Subject: Heavy-lift drone for hill farms and forestry, 60 a year

Hello,

We lease machines to crews who supply hill farms and forest owners. On steep ground, fertiliser, seed and extinguishing agent still go up on people's backs. We want an electric heavy-lift multirotor drone for this, 60 a year. It is a working machine at a middle price: cost matters, but not ahead of reliability.

It must carry 200 kg in four of our canisters, 50 kg each. They measure up to 190 mm across, with 44 mm trunnions that are to be supported about 1.08 m apart. Halfway, a belly lug 6 mm thick and 26 mm wide has a 14 mm eye, 148 mm below the axis. Canisters are lifted out upward after landing, once released by radio. They must stay locked in flight even if power fails.

With the full load we need five minutes of hover, with a fifth of the charge left. No battery may weigh over 15 kg, and crews must be able to change them without tools. One failed motor must not bring the aircraft down. We also want an emergency stop that works independently of the flight control.

Our landing pads are level and firm, and expect touchdowns at 0.5 m/s fully loaded. With everything turning, the aircraft must stay inside a 6.5 m circle. For the road it must fit a load bed of 4.5 by 2.5 m, and two people with hand tools must be able to make it ready. Our hoist lifts 250 kg, so it may weigh no more than that without canisters.

It works outdoors in dust and showers, from 0 to 40 °C.

Please tell us what you would propose.

Regards,
Fleet manager

# The design

**What 200 kg in the air asks for**

I allow 200 kg for the aircraft with batteries, so it takes off at 400 kg and weighs 3,924 N. Control in gusts needs a peak thrust well above that; I aim for 1.8 times. The other load case is the landing. If soft soles give 6 mm at 0.5 m/s while the rotors still carry the weight, the peak is about v²/d = 0.25/0.006 = 42 m/s², or 4.2 g. A canister adds its own weight to that and presses on its supports with about 5.2 g, so I design for 5.2 g.

**Sixteen rotors on eight pods**

Sixteen rotors of 1.4 m side by side in a ring would need a circle of about 9.2 m. Eight single rotors of up to 1.7 m would fit 6.5 m and hover on less power. But a failed motor then takes a whole corner's lift, and the opposite corner has to drop too, to keep the aircraft level. I stack two counter-turning rotors on each of eight pods. With one motor out, its partner still gives about 450 N at full speed, against the 490 N that the pod carries in hover.

The blades reach 700 mm from the shaft. Pods stand at least 1,522 mm apart, so neighbouring tips clear by 120 mm. The turning rotors fill a 5.77 m circle.

Each rotor needs 20 N m at 1,680 rpm in hover and 36 N m at 2,260 rpm at peak. The bought 45 rpm/V outrunner is rated for 20 N m, and 45 at peak. It drives directly, so there is no gearbox to service. Eight pods at 900 N give 7,200 N, or 1.83 times the weight.

**A ladder frame rather than a hub**

Eight radial arms from a round hub of 0.3 m radius would put the pods 1.69 m from its edge: 730 N × 1.69 m = 1.23 kN m an arm. The 730 N is peak thrust less the arm's own weight at 1.8 g. A ladder frame with two arms at each corner cuts the longest lever at a node to 1.29 m and the moment to 0.94 kN m. It also gives the batteries bays and the legs a wide base.

The frame is two 3 mm decks of 7075, 74 mm apart, with 6061 webs between them. Carbon decks would be lighter, but the hoist limit leaves room for aluminium. At 60 a year, laser-cut plates need no tooling; tabs locate the webs in the bottom deck. Corner nodes and clevis blocks are milled from 7075. One arm pulls on a deck with about 942 N m / 77 mm = 12 kN. Two 8 mm dowels beside it would take that alone at about 120 MPa. Decks and blocks are reamed together and stay a set.

**Folding without unplugging**

Removable arms would break the power leads at every trip. Arms that fold down would swing a pod 1,094 mm below a hinge that is only 720 mm above the ground. So the arms fold level, all the same way round.

Each arm ends in a 48 mm high head in a clevis, on a 12 mm shoulder screw; an M12 lock screw beside it makes the joint rigid. At full thrust, 730 N × 1.094 m = 800 N m. Across 48 mm and two screws that is 8.3 kN in each shear face: 74 MPa in a 12 mm shank, and about 109 MPa at the root of the lock screw's thread, which crosses the lower face. A thread cut in the aluminium ear would wear with every trip, and a stripped one could leave an arm loose in flight, so the lock screw is waxed and turns in a steel wire insert. A dog screw catches the arm straight, so that the lock screw's holes line up, or folded. Its own thread is still cut in the upper ear and needs an insert too.

The arms are carbon tubes of 60 by 54 mm, bonded over 92 mm into the hinge plug. Where the side tube leaves its cuff, 730 N × 0.938 m on a section modulus of 7,290 mm³ gives 94 MPa. The power leads run inside and lie in a slack coil behind the hinge, which pays out as the arm folds.

**Four batteries, because a person lifts them**

Hover takes 64 kW, or 960 A at 66.6 V. Five minutes with a fifth in reserve need 6.7 kWh. Four packs of 30 Ah hold 8.0 kWh at 13 kg each. They drop through the top deck onto blind-mate plugs, and two thumb screws hold each.

Each pack delivers 240 A in hover through its own latching contactor, rated 300 A. Leads of 50 mm² run along the rails, through rubber bushes, to a distribution block at each corner; fused 16 mm² pairs go on to each controller. The flight board can close the contactors but not open them. Only a separate stop receiver, with its own transmitter, fires the trip coils. A contact in this receiver also lies in the supply of the closing coils, and is shut only while the transmitter's enable button is held.

**A cradle that carries, and a bolt that only locks**

The canisters' trunnions lie in two laser-cut combs of forks that open upward. The belly lug drops into a keeper, whose slot ends stop it lengthwise. An 8 mm bolt crosses the 14 mm eye, which sits 2 mm high in the empty rack and sinks as the load bends it. At rest on the pad the bolt should thus carry no weight, so that its 15 N gear motor can move it. The motor's crank stands at dead centre at both ends, so the bolt needs no power to stay. If a canister tries to lift at 1 g, 500 N on two bolt sections is 5 MPa.

The rack hangs from the skids on four hangers, 67 mm inboard. On landing each brings 50 kg of canister and about 6 kg of rack; at 5.2 g that is 2.86 kN, which twists the skid with 191 N m. Fitted M6 cross bolts hold this. With a 3 mm skid wall they bear at 322 MPa; with 2 mm it would be 469 MPa, and holes in 6061 start to stretch at about 390 MPa. Posts and cross bars have 2 mm walls. EPDM soles keep the fittings 10 mm off the ground.

**How the pieces are made**

Webs, decks, combs and busbars are laser-cut; trays, hood and brackets are also bent. Nodes, clamps, hubs and leg fittings are milled. Legs and rack are sawn tube, bar and profile, drilled in jigs, with rivet nuts where a box section cannot be reached inside. The pod cover is moulded, 480 a year. Motors, controllers, blades, packs, contactors, latches and arm tubes are bought. Aluminium pieces are anodised against weather and fertiliser.

**Building and servicing it**

The battery plugs and then the webs go onto the bottom deck, followed by trays, corners and the other electrics, and the top deck closes the frame. Leg frames, skids and braces follow, then the rack from below. Arms are bonded, pinned and fitted out with their pods. Propellers, packs and the sealed lid over the flight board come last. A pod's motors, controllers and blades can be changed without opening the frame.

**Check against the brief**

- Payload of 200 kg in four canisters: met, with 1.83 times the take-off weight in thrust. The forks stand 1,075 mm apart, and 190 mm canisters lie 258 mm from axis to axis.
- Lifted out upward: only in part. The braces leave about 165 mm of lift; about 140 mm lets a canister out lengthwise over the forks. Whether that suits your crews is still to be answered; if not, the frame and its braces must stand higher.
- Locked without power: met by the latch.
- Released by radio: to be tested with full canisters, since the bent rack must leave the bolts free.
- Five minutes of hover: met by calculation with new, warm packs; 0.8 × 8.0 kWh / 64 kW = 6 minutes. At 0 °C it is to be tested.
- Batteries up to 15 kg, changed without tools: met, 13 kg.
- One motor failed: thrust suffices on paper for an immediate landing, as the partner then runs above its continuous torque. How long it can do so must be worked out; control is to be tested.
- Independent stop: radio and trip leads are separate, but the receiver's 12 V comes through the flight board. It needs its own feed from the converters; then it is to be tested, together with the enable button.
- Landing at 0.5 m/s: not shown yet, and still to be tested. The load stays at 5.2 g only if the soles give 6 mm, so their hardness must be set and measured; ground clearance is open too, as below. At 5.2 g the canisters load the rack's end rails 180 mm outside each hanger. In the slotted profile of the other rails, 2.55 kN × 180 mm on 2,400 mm³ would be 191 MPa, above the 170 MPa yield that 6063-T6 guarantees, and the rails could stay bent. The end rails are therefore solid 30 mm bars of 6061-T6: on the 3,510 mm³ that the hanger's bolt hole leaves, it is 131 MPa, against a yield of 240 MPa.
- Circle of 6.5 m: met, 5.77 m.
- Load bed of 4.5 by 2.5 m: met, 4.01 by 2.26 m.
- Two people with hand tools: 6 and 8 mm keys suffice, the latter on a torque wrench, since the lock screws need 45 N m; the handling is to be tested.
- Hoist limit of 250 kg: met by estimate, about 203 kg, of which the solid end rails add 2.8 kg; to be weighed. That is 3 kg more than I allowed, and takes about 1% more power in hover.
- Dust, showers and temperature: to be tested. The centre bay is sealed, but the motors are open for cooling and the battery bays are open above, so their plugs need seals that aren't in the model yet.
- Price: not costed.

Weak spots, which stay open:

- The rack's lowest screw heads stand 15.7 mm above the ground. I estimate that a hard landing uses 14.5 mm, so a stone on the pad will touch. The canisters' eyes may also come to rest on the bolts. Thicker soles must give more room, and the load on the bolts must be worked out.
- Hover at full load takes all of the motors' continuous torque. A larger motor, or its maker's data for 40 °C, must show a reserve. Full throttle takes about 600 A a pack, which is its peak rating, so it is limited to seconds.
- The arms must fold in a set order, which has to be marked on them.
- The lower blades turn about 0.54 m above the ground. The crew must be clear before the contactors close, and the pilot alone could close them too early. They therefore close only while the loader, standing clear, holds the enable button on the stop transmitter. After landing the loader trips them, and nobody walks in until all blades stand still, since the motors have no brakes.

design.py (build123d, millimetres) builds the pieces and their assembly, and ends with product, the parts list, where each made piece names the folder of its shop programs. Its other words: bodies: what moves as one, the first standing still; joins: how the copies of a body hold; joints: a tree, each at 0 in the pose drawn; stops: copies that meet at the end of a range; cables: drawn only; order: each copy with the way it comes from, and how far; show: about six seconds of the product at work; carries: the load of its use; yearly: how many are made in a year; spec: the ratings, loads, sizes and flows of such a product; drives: what moves each axis; tools: tool points with their payload; balances: it walks, flies, swims or balances; tolerances: datums, sizes and fits that matter, by piece. Part 1 of 4:

FILE: design.py
"""Heavy-lift coaxial octocopter: ladder frame, eight folding arms, sixteen rotors, cradle rack between the skids."""
import functools
import math

from build123d import *


# ---- Ladder frame
ARM_Z = 720
DECK_T, WEB_H = 3, 74
FLOOR_Z, CEILING_Z = ARM_Z - WEB_H / 2, ARM_Z + WEB_H / 2
UNDER_Z, TOP_Z = FLOOR_Z - DECK_T, CEILING_Z + DECK_T
NODE_X, RAIL_Y = 810, 285
RAIL_T, RAIL_STRIP, WEB_T, WEB_STRIP, END_STRIP, DIAGONAL_STRIP = 10, 30, 6, 24, 70, 22
WEB_PLAY, CHORD, UPRIGHT, STRUT, TRUSS_R, TRUSS_HOLE = 0.2, 7, 10, 5, 2.5, 30
BAYS_X, BAY_W = (188, 374), 140
CROSS_X = [x + side * BAY_W / 2 for x in BAYS_X for side in (-1, 1)]
CROSS_STATIONS = [65 * k for k in range(-3, 4)]
CROSS_SCREWS = CROSS_STATIONS[::3]
LANE, LANE_R = (201, 274, 58), 6  # cable lane through the cross webs: from, to, height
DIAGONAL = ((485, RAIL_Y), (790, 0))
DIAGONAL_L, DIAGONAL_MIDDLE, DIAGONAL_STATIONS = 286, 245, (-134, -67, 0, 67, 134)
TAB, TAB_PLAY, RAIL_TABS, CROSS_TABS, DIAGONAL_TABS = (20, 2.8), 0.3, (85, 700), (162,), (100,)  # tabs under the webs, in slots of the bottom deck
DOWEL, DOWEL_Y, DOWEL_FIT, DOWEL_DEPTH = (8, 12), 19, 0.02, 11  # four dowels in each face of a node take the 21 kN that its arms put into a deck; all dowel holes are reamed through deck and block together
POST_X, LEG_SCREW_X = 632, 30
BRACE_X, HOIST_X, LUG_SCREW_X = 287, 525, 21
RAIL_FITTINGS = [x + side * pitch for x, pitch in ((BRACE_X, LUG_SCREW_X), (HOIST_X, LUG_SCREW_X), (POST_X, LEG_SCREW_X)) for side in (-1, 1)]
RAIL_STATIONS = sorted([130, 198, 373, 438, 738, *RAIL_FITTINGS])
RAIL_BOTTOM_SCREWS = [40, RAIL_STATIONS[1], RAIL_STATIONS[5], RAIL_STATIONS[-1]]
RAIL_TOP_SCREWS = RAIL_BOTTOM_SCREWS[:1] + RAIL_STATIONS  # the top deck is in compression in flight, and would buckle between screws more than 100 apart
RAIL_CLEAR = 5.8  # ISO 273 coarse, for the long rows of M5 screws through the decks into the rails
NODE_BACK, NODE_IN, NODE_WALL, NODE_BACK_SCREWS = 60, 70, 5, [(-52, -62), (-52, 14)]  # walls of the node between the decks
NODE_DEPTH, ROOT_SEAT = 66, 60  # each arm's root lies in two walls of the node, which take its moment of 940 N m
NODE_WINDOW = (-30, 40, 52)  # cable window: centre, width, height
TRAY_W, TRAY_H, TRAY_L, TRAY_T, TRAY_FLANGE, TRAY_WINDOWS, TRAY_BAR, TRAY_RIM = 102, 104, 510, 2, 24, 8, 9, 6
LID_W, LID_L, LID_T, LID_SCREWS, HATCH = 228, 556, 2, ((90, 270), (109, 90)), (104, 262)
SEAL_T, SEAL_SET = 2, 1.4  # foam under the lid, free and squeezed

# ---- Arms; u runs outward from the mouth of the socket
END_ANGLE = 21
SIDE_MOUTH, END_MOUTH = 356, 402  # from the node's centre
SIDE_REACH, END_REACH = 1044, 926  # from the mouth to the rotor axis
SOCKET_W, SOCKET_L, BLOCK_T, BLOCK_SCREW_Y, ROOT_BLOCK_U = 80, 246, 20, 31, -125
TUBE_D, TUBE_BORE = 60, 54
SPIGOT_D, SPIGOT_PLAY, ROOT_BORE = 56, 0.08, 48
# The fold is a clevis in the socket's mouth: the arm swings on one fitted bolt, and a second, which clamps the ears, locks it.
# At full thrust the two carry 800 N m as 8.3 kN in each shear face (74 MPa), and bear on their holes with 90 MPa
HINGE_U, PIN_Y, PIN_D, PIN_PLAY = -50, 25, 12, 0.03
KNUCKLE_R, KNUCKLE_H, KNUCKLE_PLAY = 12, 48, 0.1
GUIDE_L, GUIDE_SEAT, EAR_R = 90, 20, 10
LOCK_THREAD_L, BOLT_HEAD, LOCK_KEY = 19, (18, 8), 8  # the lock screw has the socket of a DIN 7984 M12
LOCK_INSERT = (14.3, 12)  # steel wire insert for the lock screw's thread: across, length
CATCH_R, CATCH_L, CATCH_DOG, CATCH_DEPTH, CATCH_ANGLES = 36, 20, (8.5, 6.3), 6, (0, 20, 90)  # a dog screw pins the arm straight or folded
PLUG_WAY, GUIDE_WAY, BUSH_WALL, BUSH_L = 32, 44, 3, 7.8  # cable ways through the fold and their bushes
SLACK = (11.5, 14.5, 16)  # coil of the loom in the root: radius, rise in a sixth of a turn, sixths; it pays out 50 for the fold
CUFF_D, CUFF_U, TUBE_U, GLUE = 66, (2, 106), 14, 0.15  # the tube is bonded into the plug's cuff
PLUG_SCREW_U, SIGNAL_HOLE_U, SIGNAL_HOLE = 80, 244, (26, 8)
STRAP_W, STRAP_T, STRAP_HUMP = 24, 1.5, 3
LEAD_SLOT_X, LEAD_SLOT, GROMMET_T = -200, (48, 24), 2

# ---- Pods; x runs outward from the rotor axis
POD_L, POD_W, POD_H, POD_R, POD_BORE, POD_NECK_X, POD_NECK_R = 56, 68, 72, 8, 60.1, -66, 33
POD_LUG, POD_SLIT, POD_CLAMP_Z, POD_CLAMP_X, DOG_X = (20, 56, 7.5), 1.5, -49, (-48, 0), -48  # clamp lug and dog screw
MOUNT_Z, MOUNT_T, CHEEK_T, CHEEK_Z, CHEEK_SCREW = 70, 10, 6, 16, (14, 26)
COVER_T, COVER_END, COVER_SCREW_Z = 3, MOUNT_Z - 0.5, MOUNT_Z - MOUNT_T / 2
MOTOR_D, MOTOR_H, MOTOR_SCREW, MOTOR_SLOTS, MOTOR_POLES = 150, 65, (18, 24), 36, 42  # bolt pattern, slots and poles
SHAFT_D, BEARING_D, BEARING_W, BEARING_Z, MOTOR_SPIGOT = 17, 35, 10, (4, 40), 16  # bearings 6003
SADDLE_X, SADDLE_L, SADDLE_GAP, SADDLE_WALL, SADDLE_EAR, SADDLE_SCREW_Y = -122, 36, 0.5, 4, (50, 12), 44
ESC_Z, ESC, ESC_SCREW_Y, ESC_FINS, ESC_PLATE = 55, (48, 140, 38), 26, 6, (36, 28, 1.2)
PHASE_PLUG, PHASE_Y, PHASE_SCREW, PHASE_D, PHASE_SPREAD = (25, 80, 3), 57, (38.5, 6.5), 6, 3.9

# ---- Propellers, 55 x 26 inch: a pod lifts 495 N at 1,680 rpm and 20 N m a rotor, and 900 N at 2,260 rpm and 36 N m
# Carbon skins on a foam core give a blade 78 N m2 in torsion: it would diverge at 75 kPa, and sees 9 kPa at full speed
PIVOT_X, PIVOT_D, PIVOT_L = 55, 10, 20
HUB_W, HUB_T, HUB_GAP, HUB_POST_X, HUB_SCREW, CAP_T, STOP_PLAY = 38, 12, 14, 21, (28, 10), 8, 0.3  # stop posts and bolt pattern
EYE_T, EYE_L, EYE_BACK = 9.7, 36, 17
WASHER_D, WASHER_T = 34, 2  # thrust washers; the blade swings freely between them
HUB_Z = MOUNT_Z + MOTOR_H
BLADE_Z = HUB_Z + HUB_T + HUB_GAP / 2
TRAILING_EDGE, CAMBER = 1, 0.05
# from the pivot, chord, thickness, pitch angle, sweep, rise, share of the square root section
BLADE_ROWS = [(34, 36, 9.4, 0, 0, 0, 1), (52, 40, 9.4, 1, 0, 0, 1), (74, 49, 9.6, 5, -2, -0.5, 0.8), (100, 64, 10, 14, -5, -1.5, 0.3), (132, 79, 10.4, 21, -8, -2, 0), (175, 86, 10.2, 21.5, -10, -1, 0),
              (235, 86, 9.4, 19, -9, 1, 0), (305, 82, 8.4, 16, -8, 2, 0), (380, 76, 7.4, 13.5, -6, 2, 0), (455, 69, 6.4, 11.5, -5, 0, 0), (520, 61, 5.4, 10.5, -6, -4, 0), (570, 52, 4.5, 9.5, -8, -10, 0),
              (605, 42, 3.6, 9, -11, -16, 0), (630, 29, 2.7, 8.5, -15, -22, 0), (645, 16, 2, 8, -19, -27, 0)]
PARKED = {(1, 1): 20, (2, 1): -22, (3, 1): -4, (4, 1): 4, (5, 1): 3, (5, -1): -2, (6, 1): -12, (7, -1): -8, (8, 1): 64}

# ---- Legs and skids
LEG_D, LEG_WALL, SKID_WALL, LEG_BORE, FITTING_D, BOSS_D = 36, 2, 3, 36.3, 44, 42  # walls and bores
SKID_Z, SKID_L, CROSS_BAR_Z = 32, 1224, 345
# Soft soles keep the fittings 10 off the ground; a landing at 0.5 m/s with the full load uses 6 of that, at 5 g
SHOE_W, SHOE_L, SHOES_Y = 46, 230, (260, SKID_L / 2)
TEE_SEAT, TEE_SHOULDER, TEE_H, TEE_BOLT = 21, 24, 72, 50  # seats and cross bolts
FITTED_HOLE = 6.1  # for the M6 bolts through the eyes of tees and hangers, which keep the rack from twisting the skids
LEG_FLANGE, LEG_SOCKET_H, LEG_BOLT = (76, 6), 54, 32
COLLAR_Z, SPARE_COLLAR_Z, COLLAR_H, COLLAR_EYE, COLLAR_GAP, COLLAR_EAR = 384, 227, 22, 42, 4, 5
POST_LEAD, POST_STRAPS_Z = (26, -40), (150, 520)  # the release driver's lead beside one post: distance, angle
BRACE_D, BRACE_WALL, BRACE_FLAT, BRACE_END = 20, 1.5, 30, 12
BRACE_DRAIN = (3, 48)  # drain holes: size, from the eye
LUG, LUG_DROP, LUG_W = (54, 16, 6), 30, 24
BRACE_RUN, BRACE_RISE = POST_X - COLLAR_EYE - BRACE_X, UNDER_Z - LUG_DROP - COLLAR_Z
BRACE_L = math.hypot(BRACE_RUN, BRACE_RISE)

# ---- Cradle rack
PROFILE, SLOT_W, SLOT_LIP, SLOT_DEEP, PROFILE_CORE = 30, 6.2, 3, 9.5, 5  # 30 x 30 profile, slot 6
RACK_X, RACK_Y, RACK_Z = 565, 570, 36
RACK_TOP = RACK_Z + PROFILE / 2
HANGER_Y, HANGER_W, HANGER_T = 360, 30, 12  # hangers between skids and rack
HANGER_WASHER = (22, 2)  # ISO 7094; the rack lies on four of these, on bolts that go right through its end rails
FRONT_BEAM, REAR_BEAM, BEAM_L, REAR_BEAM_Y = (40, 100, 2), (100, 60, 2), 1130, 480
FRONT_Y = -RACK_Y - PROFILE / 2
CORNER_PLATE, CORNER_PLATE_X, CORNER_SCREWS = (58, 108, 3), 556, (540, (RACK_TOP + 30, RACK_TOP + 64))
CARRIER, CARRIERS_Y = (40, 20, 2), (-230, 0, 195)
CARRIER_TOP = RACK_TOP + CARRIER[1]
RIVET_NUT, RIVET_HEAD, ACCESS_D = (7, 11.5), 8, 13  # M5 rivet nuts and access holes
COMB_T, COMB_SCREWS = 10, (28, (10, 50))
FORKS, FORK_PITCH, FORK_W, FORK_H, NOTCH_D, NOTCH_Z, NOTCH_MOUTH = 4, 258, 85, 250, 60, 214, 46
ARCH, COMB_TAIL = (62, 20, 46), 70  # arches between the forks: springing, rise, depth
FORKS_X = [(k - (FORKS - 1) / 2) * FORK_PITCH for k in range(FORKS)]
# Each bay takes a store up to 190 across, whose trunnions of 44 lie in the forks; a lug 6 x 26 hangs from its belly into the keeper, with an eye of 14 at 148 under the axis
# The forks bear the weight and the keeper's ends the surge, so the bolt is free until the store tries to lift; the eye stands 2 above the bolt, and sinks as the load bends the rack
KEEPER, KEEPER_FOOT, KEEPER_SCREW_X, KEEPER_SLOT, KEEPER_LEAD_IN, KEEPER_DRAIN = (24, 60, 48), (56, 6), 20, (30, 8, 24), 1.5, 4
LATCH_Z, LATCH_SCREW, LATCH_STROKE, LATCH_MARGIN, LATCH_BOLT_D, LATCH_GUIDE, LATCH_CASE = 36, 22, 14, 1, 8, 26, (32, 46)
# Brackets and hood lie under the stores, the chutes between them
BRACKET_T, BRACKET_LEAN, BRACKET_FOOT, BRACKET_STEM, BRACKET_PLATE, BRACKET_SCREWS_X = 5, 50, (-18, 18), 104, (300, 36, 122), (-41, -14, 14, 41)
BRACKETS = [(-FORK_PITCH, CARRIERS_Y[2]), (FORK_PITCH, CARRIERS_Y[0])]
STOP_X, STOP_W, STOP_STEM, STOP_SCREWS_X, STOP_STUDS = 150, 125, 62, (-20, 0, 20), (14, 80)
CHUTE, CHUTE_FROM, CHUTE_SCREWS = (60, 28, 182, 2), 8, (12, (55, 105))
HOOD_X, HOOD, HOOD_T, HOOD_SCREWS_X, DRIVER_AT = -195, (285, 52, 84, 22), 3, (-120, -40, 40, 120), (30, 42)

# ---- Electrics, mostly under the lid or between the webs
# A pack drops through its bay into the tray and onto its plug, and two thumb screws hold it; the trays are filled for flight
PACK, PACK_LOWER, PACK_EAR_T, PACK_GRIP = (112, 400, 74), (96, 108), 12, (80, 130, 34, 22, 10)  # grip: well's width, length and depth, bar's width and thickness
PACK_PLUG, PACK_PLUG_Y, PACK_POST_D, PACK_POST_Y, PACK_PIN, PLUG_SCREW_Y = (30, 48, 60), 226, 12, -213, (8, 9), 14
CONTACTOR_AT, CONTACTOR, TERMINAL_X, CONTACTOR_SCREW = (54, 210), (64, 40, 44), 17, (24, -27)
BAR_T, BAR_W, INSULATOR_H, INSULATOR_INSERT, INSULATOR_Y = 6, 20, 20, 6, 150
TAP_X, MINUS_TAP_Y, FEEDER_Y = 22, 242, 264
LUG_T, LUG_AXIS, LUG_L, POWER_D = 3, 6.5, 36, 12
TERMINAL_T, TERMINAL_AXIS, TERMINAL_L, FUSED_L = 1, 2.5, 26, 56
BOOT_GRIP, BOOT_H = 0.97, 15.5  # a boot's bore is 3% under the head of its screw
BYPASS_Y, TRUNK, COAX = 229, (5, 266, 701), (3, 258.5, 697)  # size, y and z in the lanes
LOOM_AT, LOOM, LOOM_SCREW = (645, 247), (70, 62, 66), (42, -20)
BOARD, BOARD_R, BOARD_X, BOARD_SCREW, DAMPER_H = (70, 100, 1.6), 4, -62, (30, 45), 12
TRUNK_SOCKET, SUPPLY_SOCKET, COIL_SOCKETS, LINK_SOCKET, ARMING_SOCKET, CAMERA_SOCKET = (28, 8), (28, 19.5), ((28, 30), (14, 43)), (-14, 43), (-28, -24), (0, -43)
MODULE_EAR = 6
CONVERTER, CONVERTER_AT = (56, 80, 22), (62, 70)
RADIO, RADIO_AT, RECEIVER, RECEIVER_AT = (56, 60, 20), (-62, 122), (56, 44, 18), (-62, -112)
RADAR, RADAR_U = (56, 44, 18), -190  # under the socket of an end arm, 31 degrees clear of skid and rack
DRIVER = (60, 110, 22)
DECK_GROMMET_D = 8
CAMERA_AT, CAMERA_SCREW_X, ARMING_AT, VENT_AT, ANTENNA_AT, LINK_ANTENNA_AT = (0, -200), 16, (-69, -160), (75, -150), (68, -180), (-722, 214)

# Screws: ISO 7380 and ISO 4762 heads (across, high, key), and clearance holes
BUTTON = {3: (5.7, 1.65, 2), 4: (7.6, 2.2, 2.5), 5: (9.5, 2.75, 3), 6: (10.5, 3.3, 4), 8: (14, 4.4, 5)}
CAP = {3: (5.5, 3, 2.5), 4: (7, 4, 3), 5: (8.5, 5, 4), 6: (10, 6, 5), 8: (13, 8, 6)}
CLEAR = {3: 3.4, 4: 4.5, 5: 5.5, 6: 6.6, 8: 9, 12: 12.5}
PITCH = {3: 0.5, 4: 0.7, 5: 0.8, 6: 1, 8: 1.25, 12: 1.75}
WASHER_M6, WIDE_WASHER = 1.6, {5: (18, 2), 6: (18, 1.6)}  # ISO 7089; ISO 7094 and ISO 7093, which bridge the hollow behind a profile's slot
SIDES = (1, -1)
QUARTERS = [(1, 1), (-1, 1), (-1, -1), (1, -1)]
ON = (Align.CENTER, Align.CENTER, Align.MIN)
UNDER = (Align.CENTER, Align.CENTER, Align.MAX)
X, Y, Z = Vector(1, 0, 0), Vector(0, 1, 0), Vector(0, 0, 1)


# ---------------------------------------------------------------- sketch and feature helpers
def blend(before, corner, after, radius):
    """Start, middle and end of the arc that rounds a corner."""
    a, b = (before - corner).normalized(), (after - corner).normalized()
    half = math.radians(a.get_angle(b)) / 2
    return corner + a * (radius / math.tan(half)), corner + (a + b).normalized() * (radius / math.sin(half) - radius), corner + b * (radius / math.tan(half))


def outline(corners, radius=0):
    """A face through corners (x, y) or (x, y, radius of that corner)."""
    points = [Vector(c[0], c[1]) for c in corners]
    radii = [c[2] if len(c) > 2 else radius for c in corners]
    if sum(p.cross(q).Z for p, q in zip(points, points[1:] + points[:1])) < 0:
        points, radii = points[::-1], radii[::-1]
    arcs = [blend(points[k - 1], p, points[(k + 1) % len(points)], r) if r else (p, p, p) for k, (p, r) in enumerate(zip(points, radii))]
    edges = []
    for arc, r, following in zip(arcs, radii, arcs[1:] + arcs[:1]):
        if r:
            edges.append(Edge.make_three_point_arc(*arc))
        if (following[0] - arc[2]).length > 1e-6:
            edges.append(Edge.make_line(arc[2], following[0]))
    return Face(Wire(edges))


def mirrored(corners, sx, sy):
    return [(sx * c[0], sy * c[1], *c[2:]) for c in corners]


def both_sides(corners):
    """The corners of the +x half, then their mirror image."""
    return corners + mirrored(corners, -1, 1)[::-1]


def all_round(corners):
    """The corners of the first quarter, from the y axis to the x axis, mirrored into the other three."""
    return both_sides(corners + mirrored(corners, 1, -1)[::-1])


def four(x, y):
    return [(sx * x, sy * y) for sx, sy in QUARTERS]


def spot(at, way):
    """A place whose z axis points along way."""
    return Plane(origin=at, z_dir=way).location


def holes(d, depth, places):
    """Flat-bottomed holes that go in from each (point, outward direction)."""
    add([Solid.make_cylinder(d / 2, depth, Plane(origin=at, z_dir=-Vector(way))) for at, way in places], mode=Mode.SUBTRACT)


def rivet_seats(places, wall):
    with Locations(*[spot(at, way) for at, way in places]):
        CounterSinkHole(RIVET_NUT[0] / 2, RIVET_HEAD / 2, wall + 1, 90)


def turned(corners):
    """A solid of revolution about x through corners (x, diameter)."""
    return Solid.revolve(outline([(x, d / 2) for x, d in corners]), 360, Axis.X)


def fold(legs, angles, t, start=(0, 0), heading=0):
    """A strip bent at an inside radius of t, seen along x: its section in the y-z plane, and the plane of each leg's underside."""
    point, under, over, planes = Vector(0, *start), [], [], []
    for length, angle in zip(legs, [*angles, 0]):
        along = Y.rotate(Axis.X, heading)
        up = X.cross(along)
        planes.append(Plane(origin=point, x_dir=X, z_dir=up))
        under.append(Edge.make_line(point, point + along * length))
        over.append(Edge.make_line(point + up * t, point + up * t + along * length))
        point += along * length
        if angle:
            centre = point + up * (2 * t if angle > 0 else -t)
            for edges, p in ((under, point), (over, point + up * t)):
                edges.append(Edge.make_three_point_arc(*(centre + (p - centre).rotate(Axis.X, angle * f) for f in (0, 0.5, 1))))
            point, heading = under[-1] @ 1, heading + angle
    ends = [Edge.make_line(under[k] @ f, over[k] @ f) for k, f in ((0, 0), (-1, 1))]
    return Face(Wire(under + over + ends)), planes


def on_end_arm(s, t, *radius):
    """A point s along the end arm and t beside it, from the node's centre."""
    p = Vector(s, t).rotate(Axis.Z, END_ANGLE)
    return (p.X, p.Y, *radius)


def end_arm_edge(x, t):
    """Where the line t beside the end arm crosses x."""
    return (x * math.sin(math.radians(END_ANGLE)) + t) / math.cos(math.radians(END_ANGLE))


# ---------------------------------------------------------------- frame
SIDE_FACE, END_FACE = SIDE_MOUTH - SOCKET_L, END_MOUTH - SOCKET_L
ARM_LINES = [(sx, sy, angle, mouth, reach) for sx, sy in QUARTERS for angle, mouth, reach in ((90, SIDE_MOUTH, SIDE_REACH), (END_ANGLE, END_MOUTH, END_REACH))]
ARMS = [Pos(sx * NODE_X, sy * RAIL_Y, ARM_Z) * Rot(0, 0, sy * (angle if sx > 0 else 180 - angle)) * Pos(mouth, 0, 0) for sx, sy, angle, mouth, _ in ARM_LINES]


def on_arms(points, arms=ARMS):
    """Where each (u, y) of an arm lies in the decks."""
    return [tuple((arm * Pos(u, y, 0)).position)[:2] for arm in arms for u, y in points]


def in_node(deep, y):
    """A pair of points so deep behind each of the node's two faces."""
    return [p for s in SIDES for p in ((s * y, SIDE_FACE - deep), on_end_arm(END_FACE - deep, s * y))]


NODE_SCREWS = NODE_BACK_SCREWS + in_node(BLOCK_T / 2, BLOCK_SCREW_Y) + in_node(NODE_DEPTH - BLOCK_T / 2, BLOCK_SCREW_Y)
GUIDE_SCREWS = [(GUIDE_SEAT / 2 - GUIDE_L, s * BLOCK_SCREW_Y) for s in SIDES] + [(-BLOCK_T / 2, 0)]
NODE_DOWELS, GUIDE_DOWELS = in_node(BLOCK_T / 2, DOWEL_Y), [(GUIDE_SEAT / 2 - GUIDE_L, s * DOWEL_Y) for s in SIDES]
PIN_AT, LOCK_AT, CATCH_AT = (HINGE_U, PIN_Y), (HINGE_U, -PIN_Y), (HINGE_U + CATCH_R, PIN_Y)
DIAGONAL_WAY = (Vector(DIAGONAL[1]) - Vector(DIAGONAL[0])).normalized()
DIAGONAL_CENTRE = Vector(DIAGONAL[0]) + DIAGONAL_WAY * DIAGONAL_MIDDLE
DIAGONAL_SCREWS = DIAGONAL_STATIONS[::2]
SOCKET_HOLES = [p for x, y in NODE_SCREWS for p in four(NODE_X + x, RAIL_Y + y)] + on_arms([(ROOT_BLOCK_U, s * BLOCK_SCREW_Y) for s in SIDES] + GUIDE_SCREWS)
DOWEL_HOLES = [p for x, y in NODE_DOWELS for p in four(NODE_X + x, RAIL_Y + y)] + on_arms(GUIDE_DOWELS)
CROSS_HOLES = [(s * x, y) for x in CROSS_X for s in SIDES for y in CROSS_SCREWS]
WEB_HOLES = [(s * NODE_X, y) for s in SIDES for y in CROSS_STATIONS] + [p for a in DIAGONAL_SCREWS for p in four(*tuple(DIAGONAL_CENTRE + DIAGONAL_WAY * a)[:2])]
PACKS = [(BAYS_X[0], 0), (BAYS_X[1], 180), (-BAYS_X[0], 180), (-BAYS_X[1], 0)]
MODULES = [(CONVERTER, (CONVERTER_AT[0], s * CONVERTER_AT[1])) for s in SIDES] + [(RADIO, RADIO_AT), (RECEIVER, RECEIVER_AT)]
MODULE_HOLES = [(x, y + s * (size[1] / 2 + MODULE_EAR)) for size, (x, y) in MODULES for s in SIDES]
CAMERA_HOLES = [(CAMERA_AT[0] + s * CAMERA_SCREW_X, CAMERA_AT[1]) for s in SIDES]
CAMERA_LEAD = (CAMERA_AT[0], CAMERA_AT[1] + 30)
RADAR_HOLES = on_arms([(RADAR_U, s * (RADAR[1] / 2 + MODULE_EAR)) for s in SIDES], ARMS[1:2])
LINK_ANTENNAS = [(LINK_ANTENNA_AT[0], s * LINK_ANTENNA_AT[1]) for s in SIDES]
LID_HOLES = [p for at in LID_SCREWS for p in four(*at)]
UNIT_HOLES = [p for s in SIDES for p in four(CONTACTOR_AT[0] + s * CONTACTOR_SCREW[0], CONTACTOR_AT[1] + CONTACTOR_SCREW[1]) + four(LOOM_AT[0] + s * LOOM_SCREW[0], LOOM_AT[1] + LOOM_SCREW[1])]
PACK_HOLES = [(x, -y if angle else y) for x, angle in PACKS for y in (PACK_POST_Y, *(PACK_PLUG_Y + s * PLUG_SCREW_Y for s in SIDES))]
DAMPER_HOLES = [(BOARD_X + x, y) for x, y in four(*BOARD_SCREW)]
ARMING_THREAD = (12, 1)
TOP_DECK_TAPS = {3: LID_HOLES}
BOTTOM_DECK_TAPS = {3: MODULE_HOLES + CAMERA_HOLES + RADAR_HOLES}
DECK_NUTS = [((x, y, DECK_T), Z) for x, y in UNIT_HOLES]
# Where each web stands, seen from above
RAIL_WEBS = [Pos(0, s * RAIL_Y) for s in SIDES]
CROSS_WEBS = [Pos(s * x, 0) * Rot(0, 0, 90) for x in CROSS_X for s in SIDES]  # the first two are the walls of the centre bay
END_WEBS = [Pos(s * NODE_X, 0) * Rot(0, 0, 90) for s in SIDES]
DIAGONAL_WEBS = [Pos(sx * DIAGONAL_CENTRE.X, sy * DIAGONAL_CENTRE.Y) * Rot(0, 0, math.degrees(math.atan2(sy * DIAGONAL_WAY.Y, sx * DIAGONAL_WAY.X))) for sx, sy in QUARTERS]


def diagonal_edge(y, side):
    """x of the diagonal strip's inner (-1) or outer (1) edge at y."""
    return DIAGONAL[0][0] + ((y - RAIL_Y) * DIAGONAL_WAY.X - side * DIAGONAL_STRIP / 2) / DIAGONAL_WAY.Y


def deck(inner, windows, plain, tapped, nuts=()):
    """inner: y of the inner edge of the flanges along the rails, where the windows end."""
    half, edge = SOCKET_W / 2, END_STRIP / 2
    corner = [(-half, RAIL_STRIP / 2, 90), (-half, SIDE_MOUTH, 3), (half, SIDE_MOUTH, 3), (half, end_arm_edge(half, half), 45),
              on_end_arm(END_MOUTH, half, 3), on_end_arm(END_MOUTH, -half, 3), (edge, end_arm_edge(edge, -half), 60)]
    arrow = [(CROSS_X[-1] + WEB_STRIP / 2, inner), (diagonal_edge(inner, -1), inner)]
    arrow = arrow + [(diagonal_edge(0, -1), 0)] + mirrored(arrow, 1, -1)[::-1]
    with BuildPart() as plate:
        with BuildSketch():
            add(outline(all_round([(NODE_X + x, RAIL_Y + y, r) for x, y, r in corner])))
            add([outline(mirrored(arrow, s, 1), 8) for s in SIDES] + windows, mode=Mode.SUBTRACT)
            with Locations(*[(s * (CROSS_X[1] + CROSS_X[2]) / 2, 0) for s in SIDES]):
                RectangleRounded(CROSS_X[2] - CROSS_X[1] - WEB_STRIP, 2 * inner, 8, mode=Mode.SUBTRACT)
            for d, points in [(CLEAR[3], CROSS_HOLES + WEB_HOLES), (CLEAR[5], SOCKET_HOLES), (DOWEL[0] + DOWEL_FIT, DOWEL_HOLES), (CLEAR[PIN_D], on_arms([PIN_AT, LOCK_AT])), *plain, *tapped.items()]:
                with Locations(*points):
                    Circle(d / 2, mode=Mode.SUBTRACT)
        extrude(amount=DECK_T)
        if nuts:
            rivet_seats(nuts, DECK_T)
    return plate.part


def box_window(x0, x1, y0, y1, radius=8):
    return outline([(x0, y0), (x1, y0), (x1, y1), (x0, y1)], radius)


def corner_windows(y, x):
    """The four openings between rails, diagonals and end members, which reach to y and x beside the nodes."""
    end = NODE_X - END_STRIP / 2
    tip = RAIL_Y + ((end - DIAGONAL[0][0]) * DIAGONAL_WAY.Y + DIAGONAL_STRIP / 2) / DIAGONAL_WAY.X
    return [outline(mirrored([(diagonal_edge(y, 1), y), (x, y, 30), (end, 170, 30), (end, tip)], *q), 6) for q in QUARTERS]


def make_top_deck():
    half, inner = (BAY_W - WEB_STRIP) / 2, RAIL_Y - RAIL_STRIP / 2
    windows = [box_window(x - half, x + half, -inner, inner) for x, _ in PACKS] + corner_windows(inner, 690)
    windows.append(outline(four(*HATCH), 8))
    return deck(inner, windows, [(RAIL_CLEAR, [p for x in RAIL_TOP_SCREWS for p in four(x, RAIL_Y)]), (CLEAR[PIN_D], on_arms([CATCH_AT]))], TOP_DECK_TAPS)


def tab_slots(webs, t, tabs):
    return [place * Pos(s * x, 0) * outline(four((TAB[0] + TAB_PLAY) / 2, (t + TAB_PLAY) / 2)) for place in webs for x in tabs for s in SIDES]


def make_bottom_deck():
    half, end = (BAY_W - WEB_STRIP) / 2, PACK_PLUG_Y - PACK_PLUG[1] / 2
    windows = [box_window(x - half, x + half, -end, end) for x, _ in PACKS] + corner_windows(end, 745)
    slots = tab_slots(RAIL_WEBS, RAIL_T, RAIL_TABS) + tab_slots(CROSS_WEBS + END_WEBS, WEB_T, CROSS_TABS) + tab_slots(DIAGONAL_WEBS, WEB_T, DIAGONAL_TABS)
    plain = [(CLEAR[5], PACK_HOLES), (RAIL_CLEAR, [p for x in RAIL_BOTTOM_SCREWS + RAIL_FITTINGS for p in four(x, RAIL_Y)]), (CLEAR[3], DAMPER_HOLES), (CLEAR[6], [(0, s * INSULATOR_Y) for s in SIDES]),
             (10.2, LINK_ANTENNAS), (DECK_GROMMET_D, [CAMERA_LEAD]), (ARMING_THREAD[0] + 0.4, [ARMING_AT, VENT_AT])]  # floor of the centre bay
    return deck(end, windows + slots, plain, BOTTOM_DECK_TAPS, DECK_NUTS)  # its flanges are in tension in flight, and run at full width from node to node


def inset(triangle, by):
    sides = [(triangle[k - 1] - triangle[k - 2]).length for k in range(3)]
    centre = sum((p * s for p, s in zip(triangle, sides)), Vector()) / sum(sides)
    radius = abs((triangle[1] - triangle[0]).cross(triangle[2] - triangle[0]).Z) / sum(sides)
    return [tuple(centre + (p - centre) * (1 - by / radius))[:2] for p in triangle]


def truss(stations):
    """Openings between the uprights: four triangles round a cross, or a round hole where the bay is short."""
    faces = []
    for a, b in zip(stations, stations[1:]):
        middle = Vector((a + b) / 2, 0)
        if abs(b - a) < 50:
            faces.append(Pos(middle) * Face(Wire.make_circle(TRUSS_HOLE / 2)))
            continue
        box = [middle + Vector(p) for p in four((abs(b - a) - UPRIGHT + STRUT) / 2, WEB_H / 2 - CHORD + STRUT / 2)]
        faces += [outline(inset([box[k - 1], box[k], middle], STRUT / 2), TRUSS_R) for k in range(4)]
    return faces


def edge_taps(top, bottom):
    return [((x, s * WEB_H / 2, 0), Y * s) for s, row in ((1, top), (-1, bottom)) for x in row]


RAIL_TAPS = edge_taps(*([s * x for x in row for s in SIDES] for row in (RAIL_TOP_SCREWS, RAIL_BOTTOM_SCREWS + RAIL_FITTINGS)))
CROSS_TAPS, END_TAPS, DIAGONAL_TAPS = (edge_taps(row, row) for row in (CROSS_SCREWS, CROSS_STATIONS, DIAGONAL_SCREWS))
TAP_DEPTH = {3: 13, 4: 14, 5: 15}


def web(length, t, openings, thread, taps, tabs):
    half, foot = TAB[0] / 2, -WEB_H / 2 - TAB[1]
    with BuildPart() as plate:
        with BuildSketch():
            Rectangle(length, WEB_H)
            with Locations(*[(s * x, 0) for x in tabs for s in SIDES]):
                add(outline(both_sides([(half, -WEB_H / 2), (half, foot + 1), (half - 1, foot)])))
            add(openings, mode=Mode.SUBTRACT)
        extrude(amount=t / 2, both=True)
        holes(thread, TAP_DEPTH[thread], taps)
    return plate.part


def make_rail_web():
    return web(2 * (NODE_X - NODE_BACK - WEB_PLAY), RAIL_T, [f for s in SIDES for f in truss([s * x for x in RAIL_STATIONS])], 5, RAIL_TAPS, RAIL_TABS)


def cross_web(openings):
    lanes = [box_window(s * LANE[0], s * LANE[1], -LANE[2] / 2, LANE[2] / 2, LANE_R) for s in SIDES]
    return web(2 * (RAIL_Y - WEB_PLAY) - RAIL_T, WEB_T, openings + lanes, 3, CROSS_TAPS, CROSS_TABS)


def make_cross_web():
    return cross_web(truss(CROSS_STATIONS))


def make_bay_wall():
    """Shuts the centre bay; its seams, and the leads in its bushes, are closed with polysulphide sealant."""
    return cross_web([])


def make_end_web():
    return web(2 * (RAIL_Y - NODE_IN - WEB_PLAY), WEB_T, truss(CROSS_STATIONS), 3, END_TAPS, CROSS_TABS)


def make_diagonal_web():
    return web(DIAGONAL_L, WEB_T, truss(DIAGONAL_STATIONS), 3, DIAGONAL_TAPS, DIAGONAL_TABS)


def deck_taps(points):
    return [((x, y, s * WEB_H / 2), Z * s) for x, y in points for s in SIDES]


NODE_BORES = [((0, SIDE_FACE, 0), Y), ((*on_end_arm(END_FACE, 0), 0), X.rotate(Axis.Z, END_ANGLE))]


def make_corner_node():
    half, back, inner = SOCKET_W / 2, -NODE_BACK, SOCKET_W / 2 - NODE_WALL
    rim = [(back, -NODE_IN, 6), (back, 22, 20), (-half, 50, 20), (-half, SIDE_FACE, 2), (half, SIDE_FACE, 2), (half, end_arm_edge(half, half), 16),
           on_end_arm(END_FACE, half, 2), on_end_arm(END_FACE, -half, 2), on_end_arm(45, -half, 20), (20, -NODE_IN, 12)]
    side, end = SIDE_FACE - NODE_DEPTH, END_FACE - NODE_DEPTH
    crotch = (side * math.cos(math.radians(END_ANGLE)) - inner) / math.sin(math.radians(END_ANGLE))
    middle = [(back + NODE_WALL, NODE_WALL - NODE_IN, 26), (back + NODE_WALL, 0, 10), (-inner, 22, 20), (-inner, side, 8), (crotch, side, 20),
              on_end_arm(end, inner, 8), on_end_arm(end, -inner, 8), on_end_arm(43, -inner, 20), (17.5, NODE_WALL - NODE_IN, 12)]
    with BuildPart() as node:
        with BuildSketch():
            add(outline(rim))
            add(outline(middle), mode=Mode.SUBTRACT)
            for face, angle in ((SIDE_FACE, 90), (END_FACE, END_ANGLE)):
                with PolarLocations(face - NODE_DEPTH / 2, 1, angle):
                    RectangleRounded(NODE_DEPTH - 2 * BLOCK_T, 2 * inner, 8, mode=Mode.SUBTRACT)
        extrude(amount=WEB_H / 2, both=True)
        holes(SPIGOT_D, ROOT_SEAT, NODE_BORES)
        holes(ROOT_BORE, NODE_DEPTH + 4, NODE_BORES)
        with BuildSketch(Plane.YZ.offset(-NODE_BACK)):
            with Locations((NODE_WINDOW[0], 0)):
                RectangleRounded(*NODE_WINDOW[1:], 6)
        extrude(amount=NODE_WALL + 5, mode=Mode.SUBTRACT)
        holes(5, TAP_DEPTH[5] - 2, deck_taps(NODE_SCREWS))
        holes(DOWEL[0] - DOWEL_FIT, DOWEL_DEPTH, deck_taps(NODE_DOWELS))
    return node.part


BLOCK_TAPS = deck_taps([(0, s * BLOCK_SCREW_Y) for s in SIDES])
ROOT_SCREWS = [((0, s * SOCKET_W / 2, 0), Y * s) for s in SIDES]
LEAD_IN = 0.4
JAW_U = HINGE_U - KNUCKLE_R - KNUCKLE_PLAY  # the floor of the clevis, which stops the arm straight and folded


def make_root_block():
    with BuildPart() as block:
        with BuildSketch(Plane.YZ):
            RectangleRounded(SOCKET_W, WEB_H, 2)
            Circle(SPIGOT_D / 2, mode=Mode.SUBTRACT)
        extrude(amount=BLOCK_T / 2, both=True)
        chamfer([e for e in block.edges().filter_by(GeomType.CIRCLE) if e.radius > 20], LEAD_IN)
        holes(5, TAP_DEPTH[5] - 2, BLOCK_TAPS)
        holes(CLEAR[4], SOCKET_W / 2, ROOT_SCREWS)
    return block.part


def make_guide_block():
    """The clevis of the fold; the lock screw's thread is in a steel insert in the lower ear, the catch screw's in the upper ear."""
    half, top, back = SOCKET_W / 2, WEB_H / 2, [((-GUIDE_L, 0, 0), -X)]
    with BuildPart() as block:
        with BuildSketch():
            add(outline([(-GUIDE_L, -half, 2), (0, -half, EAR_R), (0, half, EAR_R), (-GUIDE_L, half, 2)]))
        extrude(amount=top, both=True)
        with BuildSketch(Plane.XZ):
            jaw = [(JAW_U, KNUCKLE_H / 2), (-2 * LEAD_IN, KNUCKLE_H / 2), (0, KNUCKLE_H / 2 + 2 * LEAD_IN)]
            add(outline(jaw + mirrored(jaw, 1, -1)[::-1]))
        extrude(amount=half, both=True, mode=Mode.SUBTRACT)
        holes(SPIGOT_D, GUIDE_SEAT, back)
        holes(GUIDE_WAY, GUIDE_L + JAW_U, back)
        chamfer([e for e in block.edges().filter_by(GeomType.CIRCLE).group_by(Axis.X)[0] if e.radius > 20], LEAD_IN)
        holes(PIN_D, WEB_H, [((*at, top), Z) for at in (PIN_AT, LOCK_AT)])
        holes(LOCK_INSERT[0] - DOWEL_FIT, (WEB_H - KNUCKLE_H) / 2, [((*LOCK_AT, -top), -Z)])
        holes(PIN_D, top, [((*CATCH_AT, top), Z)])
        holes(5, TAP_DEPTH[5] - 2, deck_taps(GUIDE_SCREWS))
        holes(DOWEL[0] - DOWEL_FIT, DOWEL_DEPTH, deck_taps(GUIDE_DOWELS))
    return block.part


def make_dowel():
    with BuildPart() as dowel:
        Cylinder(DOWEL[0] / 2, DOWEL[1], align=ON)
        chamfer(dowel.edges().filter_by(GeomType.CIRCLE), DOWEL[0] / 10)
    return dowel.part


TRAY_FOLD = dict(legs=[TRAY_FLANGE, TRAY_H - 4 * TRAY_T, TRAY_W - 4 * TRAY_T, TRAY_H - 4 * TRAY_T, TRAY_FLANGE], angles=[-90, 90, 90, -90], t=TRAY_T, start=(-TRAY_W / 2 - TRAY_T - TRAY_FLANGE, -TRAY_T))


def make_tray():
    section, legs = fold(**TRAY_FOLD)
    pitch = (TRAY_L - TRAY_BAR) / TRAY_WINDOWS
    with BuildPart() as tray:
        extrude(section, TRAY_L / 2, dir=X, both=True)
        for plane, length in list(zip(legs, TRAY_FOLD["legs"]))[1:4]:
            with BuildSketch(plane):
                with Locations((0, length / 2)), GridLocations(pitch, 0, TRAY_WINDOWS, 1):
                    RectangleRounded(pitch - TRAY_BAR, length - 2 * TRAY_RIM, 4)
            extrude(amount=TRAY_T, mode=Mode.SUBTRACT)
        holes(CLEAR[3] + 0.6, TRAY_T, [((x, s * BAY_W / 2, 0), Z) for x in CROSS_SCREWS for s in SIDES])
    return tray.part


ANTENNAS = [(s * ANTENNA_AT[0], s * ANTENNA_AT[1]) for s in SIDES]


def make_lid():
    with BuildPart() as lid:
        with BuildSketch():
            RectangleRounded(LID_W, LID_L, 10)
        extrude(amount=LID_T)
        holes(CLEAR[3], LID_T, [((x, y, LID_T), Z) for x, y in LID_HOLES])
        holes(10.2, LID_T, [((x, y, LID_T), Z) for x, y in ANTENNAS])
    return lid.part


def make_lid_seal():
    with BuildPart() as seal:
        with BuildSketch():
            RectangleRounded(LID_W, LID_L, 10)
            add(outline(four(*HATCH), 8), mode=Mode.SUBTRACT)
            with Locations(*LID_HOLES):
                Circle(CLEAR[3] / 2, mode=Mode.SUBTRACT)
        extrude(amount=SEAL_T)
    return seal.part


# ---------------------------------------------------------------- arms
SPIGOT = SPIGOT_D - SPIGOT_PLAY
ROOT_END_U, ROOT_TIP_U = -SOCKET_L - ROOT_SEAT, GUIDE_SEAT - GUIDE_L - 0.5
ROOT_TAPS = [((ROOT_BLOCK_U, s * SPIGOT_D / 2, 0), Y * s) for s in SIDES]
ROOT_FRONT, ROOT_REAR = [(ROOT_TIP_U, SPIGOT - 1.6), (ROOT_TIP_U - 0.8, SPIGOT)], [(ROOT_END_U, SPIGOT - 1.6), (ROOT_END_U + 0.8, SPIGOT)]


def make_hinge_root():
    with BuildPart() as root:
        add(turned([(ROOT_TIP_U, ROOT_BORE), *ROOT_FRONT, *ROOT_REAR[::-1], (ROOT_END_U, ROOT_BORE)]))
        holes(4, 8, ROOT_TAPS)
    return root.part


HEEL_U, HEAD_H, CUFF_BORE = HINGE_U - KNUCKLE_R, KNUCKLE_H - KNUCKLE_PLAY, TUBE_D + 2 * GLUE
CUFF_OUT = [(CUFF_U[1], CUFF_D - 2), (CUFF_U[1] - 1, CUFF_D), (CUFF_U[0], CUFF_D)]
CUFF_IN = [(CUFF_U[1], CUFF_BORE + 1), (CUFF_U[1] - 0.5, CUFF_BORE), (TUBE_U, CUFF_BORE)]
PLUG_TAP = [((PLUG_SCREW_U, 0, -CUFF_D / 2), -Z)]
CATCH_HOLES = [((HINGE_U + CATCH_R * math.cos(math.radians(a)), PIN_Y - CATCH_R * math.sin(math.radians(a)), HEAD_H / 2), Z) for a in CATCH_ANGLES]


def make_hinge_plug():
    """The head that swings in the clevis, and the cuff that takes the tube."""
    half = PIN_Y + KNUCKLE_R
    with BuildPart() as plug:
        with BuildSketch():
            add(outline([(HEEL_U, -half, KNUCKLE_R), (CUFF_U[0], -half), (CUFF_U[0], half), (HEEL_U, half, KNUCKLE_R)]))
        extrude(amount=HEAD_H / 2, both=True)
        add(turned([(CUFF_U[0], 0), *CUFF_OUT[::-1], *CUFF_IN, (TUBE_U, 0)]))
        holes(PLUG_WAY, TUBE_U - HEEL_U, [((HEEL_U, 0, 0), -X)])
        holes(PIN_D + PIN_PLAY, HEAD_H, [((*at, HEAD_H / 2), Z) for at in (PIN_AT, LOCK_AT)])
        holes(CATCH_DOG[0] + 0.1, CATCH_DEPTH, CATCH_HOLES)
        holes(3, 6, PLUG_TAP)
    return plug.part


def cable_bush(way):
    """Lines the mouth of a cable way with a rounded lip; it lies along x from 0."""
    outer, inner = way / 2 - 0.05, way / 2 - BUSH_WALL
    with BuildPart() as bush:
        with BuildSketch():
            add(outline([(0, outer), (0, inner, BUSH_WALL - 0.5), (BUSH_L, inner, BUSH_WALL - 0.5), (BUSH_L, outer)]))
        revolve(axis=Axis.X)
    return bush.part


def make_plug_bush():
    return cable_bush(PLUG_WAY)


def make_guide_bush():
    return cable_bush(GUIDE_WAY)


def socket_bolt(shank, length, head, key):
    """shank: corners (radius, z) from the tip up to z = length, where the head begins."""
    r, top = head[0] / 2, length + head[1]
    with BuildPart() as bolt:
        with BuildSketch(Plane.XZ):
            add(outline([(0, shank[0][1]), *shank, (r, length), (r, top - 0.6), (r - 0.6, top), (0, top)]))
        revolve(axis=Axis.Z)
        with BuildSketch(Plane.XY.offset(top)):
            RegularPolygon(key / 2, 6, major_radius=False)
        extrude(amount=-0.6 * head[1], mode=Mode.SUBTRACT)
    return bolt.part


def shoulder_screw(d, length, thread, neck, tail, head, key):
    """ISO 7379; the shoulder's end lies on z = 0."""
    r, core = thread / 2, 0.39 * thread
    return socket_bolt([(r - 0.6, -tail), (r, 0.6 - tail), (r, -neck), (core, -neck), (core, 0), (d / 2 - 0.01, 0), (d / 2 - 0.01, length)], length, head, key)


BOLT_L = TOP_Z - UNDER_Z


def make_hinge_pin():
    return shoulder_screw(PIN_D, BOLT_L, 10, 3, 16, BOLT_HEAD, 6)


def make_lock_screw():
    """Its tip lies on z = 0."""
    r = PIN_D / 2
    return socket_bolt([(r - 1.2, 0), (r, 1.2), (r, LOCK_THREAD_L), (r - 0.01, LOCK_THREAD_L), (r - 0.01, BOLT_L)], BOLT_L, BOLT_HEAD, LOCK_KEY)


def make_lock_insert():
    with BuildPart() as insert:
        Cylinder(LOCK_INSERT[0] / 2, LOCK_INSERT[1], align=ON)
        Cylinder(PIN_D / 2, LOCK_INSERT[1], align=ON, mode=Mode.SUBTRACT)
    return insert.part


def make_catch_screw():
    """ISO 4028, M12 x 20; its tip lies on z = 0."""
    with BuildPart() as screw:
        Cylinder(CATCH_DOG[0] / 2, CATCH_DOG[1], align=ON)
        chamfer(screw.edges().group_by(Axis.Z)[0], 0.6)
        with BuildSketch(Plane.XY.offset(CATCH_DOG[1])):
            Circle(PIN_D / 2)
        extrude(amount=CATCH_L - CATCH_DOG[1])
        with BuildSketch(Plane.XY.offset(CATCH_L)):
            RegularPolygon(3, 6, major_radius=False)
        extrude(amount=-8, mode=Mode.SUBTRACT)
    return screw.part


def arm_tube(reach):
    with BuildPart() as tube:
        with BuildSketch(Plane.YZ.offset(TUBE_U)):
            Circle(TUBE_D / 2)
            Circle(TUBE_BORE / 2, mode=Mode.SUBTRACT)
        extrude(amount=reach + POD_L / 2 - 2 - TUBE_U)
        with BuildSketch():
            with Locations((reach + LEAD_SLOT_X, 0)):
                SlotOverall(*LEAD_SLOT)
        extrude(amount=TUBE_D, both=True, mode=Mode.SUBTRACT)
        with BuildSketch(Plane.XZ):
            with Locations((SIGNAL_HOLE_U, 0)):
                SlotOverall(*SIGNAL_HOLE)
        extrude(amount=-TUBE_D, mode=Mode.SUBTRACT)
        holes(3.2, 8, [((PLUG_SCREW_U, 0, -TUBE_D / 2), -Z)])
        holes(5.2, 8, [((reach + DOG_X, 0, TUBE_D / 2), Z)])
    return tube.part


def make_side_tube():
    return arm_tube(SIDE_REACH)


def make_end_tube():
    return arm_tube(END_REACH)


def strap(tube, gap):
    """Drawn taut round a tube and over a lead that lies at y = gap."""
    def loop(grow):
        big, small = tube / 2 + grow, STRAP_HUMP + grow
        way = Vector((big - small) / gap, math.sqrt(1 - ((big - small) / gap) ** 2))
        a, b = way * big, Vector(gap, 0) + way * small
        c, d = Vector(b.X, -b.Y), Vector(a.X, -a.Y)
        return Face(Wire([Edge.make_line(a, b), Edge.make_three_point_arc(b, (gap + small, 0), c), Edge.make_line(c, d), Edge.make_three_point_arc(d, (-big, 0), a)]))

    with BuildPart() as band:
        extrude(Plane.YZ * (loop(STRAP_T) - loop(0)), STRAP_W / 2, dir=X, both=True)
    return band.part


def make_strap():
    return strap(TUBE_D, TUBE_D / 2 + STRAP_HUMP - 0.5)


def make_post_strap():
    return strap(LEG_D, POST_LEAD[0])


def make_grommet():
    with BuildPart() as grommet:
        with BuildSketch():
            SlotOverall(*LEAD_SLOT)
            SlotOverall(*(v - 2 * GROMMET_T for v in LEAD_SLOT), mode=Mode.SUBTRACT)
        extrude(amount=TUBE_D)
        add(turned([(x, d) for x, d in ((-TUBE_D, TUBE_BORE - 2), (TUBE_D, TUBE_BORE - 2), (TUBE_D, TUBE_D + 2), (-TUBE_D, TUBE_D + 2))]), mode=Mode.INTERSECT)
    return grommet.part


# ---------------------------------------------------------------- pods
CHEEK_TAPS = [((x, s * POD_W / 2, z), Y * s) for x, z in four(*CHEEK_SCREW) for s in SIDES]
POD_CLAMP_SCREWS = [((x, POD_LUG[0] / 2, POD_CLAMP_Z), Y) for x in POD_CLAMP_X]
POD_DOG = [((DOG_X, 0, POD_H / 2), Z)]


def make_pod_clamp():
    def section(x, corner):
        width, drop, root = POD_LUG
        face = (outline(four(POD_W / 2, POD_H / 2), corner) + box_window(-width / 2, width / 2, -drop, 0, 2)).face()
        return Plane.YZ.offset(x) * face.fillet_2d(root, [v for v in face.vertices() if abs(abs(v.X) - width / 2) < 1e-6 and v.Y > -POD_H / 2 - 1])

    with BuildPart() as clamp:
        extrude(section(-POD_L / 2, POD_R), POD_L, dir=X)
        extrude(section(POD_NECK_X, POD_NECK_R), -POD_NECK_X - POD_L / 2, dir=X)
        holes(POD_BORE, POD_L / 2 - POD_NECK_X, [((POD_L / 2, 0, 0), X)])
        Box(-3 * POD_NECK_X, POD_SLIT, POD_H, align=UNDER, mode=Mode.SUBTRACT)
        holes(5, 13, CHEEK_TAPS)
        holes(5, POD_LUG[0], POD_CLAMP_SCREWS)
        holes(CLEAR[5], POD_LUG[0] / 2, POD_CLAMP_SCREWS)
        holes(5, POD_H / 2, POD_DOG)
    return clamp.part


MOUNT_W = POD_W + 0.2 + 2 * CHEEK_T
MOTOR_HOLES = [((x, y, MOUNT_Z), Z) for x, y in four(*MOTOR_SCREW)]
CHEEK_HOLES = [((sx * CHEEK_SCREW[0], sy * MOUNT_W / 2, CHEEK_SCREW[1]), Y * sy) for sx, sy in QUARTERS]
COVER_TAP = [((POD_L / 2, 0, COVER_SCREW_Z), X)]
MOUNT_VENT_D = 24

def make_motor_mount():
    with BuildPart() as mount:
        with BuildSketch(Plane.XZ):
            add(outline(both_sides([(POD_L / 2, MOUNT_Z), (POD_L / 2, CHEEK_Z, 9)])))
        extrude(amount=MOUNT_W / 2, both=True)
        Box(POD_L, MOUNT_W - 2 * CHEEK_T, MOUNT_Z - MOUNT_T, align=ON, mode=Mode.SUBTRACT)
        with BuildSketch(Plane.XZ):
            with Locations((0, (CHEEK_SCREW[1] + MOUNT_Z - MOUNT_T) / 2 + 3)):
                SlotOverall(POD_L - 20, 16)
        extrude(amount=MOUNT_W, both=True, mode=Mode.SUBTRACT)
        holes(MOUNT_VENT_D, MOUNT_T, [((0, 0, MOUNT_Z), Z)])
        holes(CLEAR[6], MOUNT_T, MOTOR_HOLES)
        holes(CLEAR[5], CHEEK_T, CHEEK_HOLES)
        holes(4, 12, COVER_TAP)
    return mount.part


def make_pod_cover():
    """Lies on the outer end of the pod, its inner face at z = 0."""
    with BuildPart() as cover:
        with BuildSketch():
            add(outline(all_round([(24, COVER_END, 6), (POD_W / 2 + 3, POD_H / 2, 30), (POD_W / 2, 12, 30)])))
        extrude(amount=COVER_T)
        bead, spigot, top = TUBE_D / 2 + 1, TUBE_BORE / 2 - 0.4, COVER_T + 4
        with BuildSketch(Plane.XZ):
            add(outline([(bead, COVER_T), (bead - 0.2, top, 1.2), (bead - 2.8, top, 1.2), (bead - 3, COVER_T)]))
            add(outline([(spigot, 0), (spigot - 0.2, -8, 0.6), (spigot - 1.8, -8, 0.6), (spigot - 2, 0)]))
        revolve(axis=Axis.Z)
        fillet([e for e in cover.edges().filter_by(GeomType.CIRCLE) if e.is_closed and 0 <= round(e.arc_center.Z, 3) <= COVER_T and abs(e.radius - spigot) > 0.1], 0.7)
        holes(CLEAR[4], COVER_T, [((0, s * COVER_SCREW_Z, COVER_T), Z) for s in SIDES])
    return cover.part


SADDLE_TAPS = [((0, s * ESC_SCREW_Y, ESC_Z), Z) for s in SIDES]
PHASE_TAP = [((SADDLE_L / 2, *PHASE_SCREW), X)]
SADDLE_EARS = [((0, s * SADDLE_SCREW_Y, SADDLE_EAR[1]), Z) for s in SIDES]


def make_saddle():
    crown, inner, outer = TUBE_D / 2 + SADDLE_WALL, ESC_SCREW_Y - 5, ESC_SCREW_Y + 5
    with BuildPart() as saddle:
        with BuildSketch(Plane.YZ):
            add(outline(both_sides([(inner, crown, 7.5), (inner, ESC_Z), (outer, ESC_Z), (outer, 26, 20), (crown, SADDLE_EAR[1], 5.5), (SADDLE_EAR[0], SADDLE_EAR[1], 1), (SADDLE_EAR[0], SADDLE_GAP)])))
            Circle(TUBE_D / 2, mode=Mode.SUBTRACT)
        extrude(amount=SADDLE_L / 2, both=True)
        holes(4, 14, SADDLE_TAPS)
        holes(3, 10, PHASE_TAP)
        holes(CLEAR[5], SADDLE_EAR[1], SADDLE_EARS[:1])
        holes(5, SADDLE_EAR[1], SADDLE_EARS[1:])
    return saddle.part


ESC_SEAT = 16


def make_controller():
    w, length, h = ESC
    with BuildPart() as case:
        with BuildSketch():
            RectangleRounded(w, length, 5)
        extrude(amount=h)
        chamfer(case.edges().group_by(Axis.Z)[0], 2)
        with Locations((0, 0, h)), GridLocations((w - 3) / ESC_FINS, 0, ESC_FINS, 1):
            Box(4.5, length - 16, 12, align=UNDER, mode=Mode.SUBTRACT)
        for s in SIDES:
            end = Plane(origin=(0, s * length / 2, h / 2 + 1), x_dir=X, z_dir=Y * s)
            with BuildSketch(end):
                RectangleRounded(*ESC_PLATE[:2], 3)
            extrude(amount=ESC_PLATE[2])
            with BuildSketch(end.offset(ESC_PLATE[2])):
                with GridLocations(ESC_PLATE[0] - 8, ESC_PLATE[1] - 8, 2, 2):
                    Circle(2.3)
            extrude(amount=1)
        holes(9, h - ESC_SEAT, [((0, s * ESC_SCREW_Y, h), Z) for s in SIDES])
        holes(CLEAR[4], h, [((0, s * ESC_SCREW_Y, h), Z) for s in SIDES])
    return case.part


PHASES = [(PHASE_SPREAD * math.cos(math.radians(a)), PHASE_SPREAD * math.sin(math.radians(a))) for a in (0, 120, 240)]


def make_phase_plug():
    """Its ear lies on x = 0, against the saddle."""
    d, length, ear = PHASE_PLUG
    screw = (PHASE_SCREW[0] - PHASE_Y, PHASE_SCREW[1])
    with BuildPart() as plug:
        add(turned([(0, 0), (0, d - 6), (6, d), (length - 6, d), (length, d - 6), (length, 0)]))
        with BuildSketch(Plane.YZ):
            SlotCenterPoint((screw[0] / 2, screw[1] / 2), screw, 8)
        extrude(amount=ear)
        holes(CLEAR[3], ear, [((0, *screw), -X)])
        holes(PHASE_D + 0.2, length, [((length, y, z), X) for y, z in PHASES])
    return plug.part


MOTOR_TAP_DEPTH, BELL_WALL, STACK_Z, TOWER_D, STATOR_D = 13, 3, (20, 45), 48, 136  # inside of the motor


def make_motor_base():
    with BuildPart() as base:
        Cylinder(36, 14, align=ON)
        Cylinder(TOWER_D / 2, BEARING_Z[1] + BEARING_W, align=ON)
        with BuildSketch(Plane.XY.offset(6)):
            Circle(MOTOR_D / 2 - BELL_WALL - 1)
            Circle(MOTOR_D / 2 - BELL_WALL - 6, mode=Mode.SUBTRACT)
            with PolarLocations(50, 6, 30):
                Rectangle(36, 14)
        extrude(amount=4)
        holes(BEARING_D - 5, MOTOR_H, [((0, 0, 0), -Z)])
        holes(BEARING_D, BEARING_Z[0] + BEARING_W, [((0, 0, 0), -Z)])
        holes(BEARING_D, BEARING_W, [((0, 0, BEARING_Z[1] + BEARING_W), Z)])
        holes(6, MOTOR_TAP_DEPTH, [((x, y, 0), -Z) for x, y in four(*MOTOR_SCREW)])
    return base.part


def make_motor_stator():
    with BuildPart() as stator:
        with BuildSketch(Plane.XY.offset(STACK_Z[0])):
            Circle(52)
            with PolarLocations(STATOR_D / 2 - 2.1, MOTOR_SLOTS):
                Rectangle(4, 10)
            with PolarLocations(36, 6):
                Circle(9, mode=Mode.SUBTRACT)
            Circle(TOWER_D / 2, mode=Mode.SUBTRACT)
        extrude(amount=STACK_Z[1] - STACK_Z[0])
        with BuildSketch(Plane.XY.offset(STACK_Z[0] - 4)):
            with PolarLocations(STATOR_D / 2 - 10, MOTOR_SLOTS):
                Rectangle(14, 8)
        extrude(amount=STACK_Z[1] - STACK_Z[0] + 8)
    return stator.part


def make_motor_bearing():
    with BuildPart() as bearing:
        Cylinder(BEARING_D / 2, BEARING_W, align=ON)
        Cylinder(SHAFT_D / 2, BEARING_W, align=ON, mode=Mode.SUBTRACT)
    return bearing.part


HUB_TAP_DEPTH = 11
BELL_VENTS, BELL_VENT, BELL_VENT_Z = 12, (18, 24, 4), 52  # slots in the rim (depth, width, height): cooling air leaves by them, and rain runs out of an inverted bell
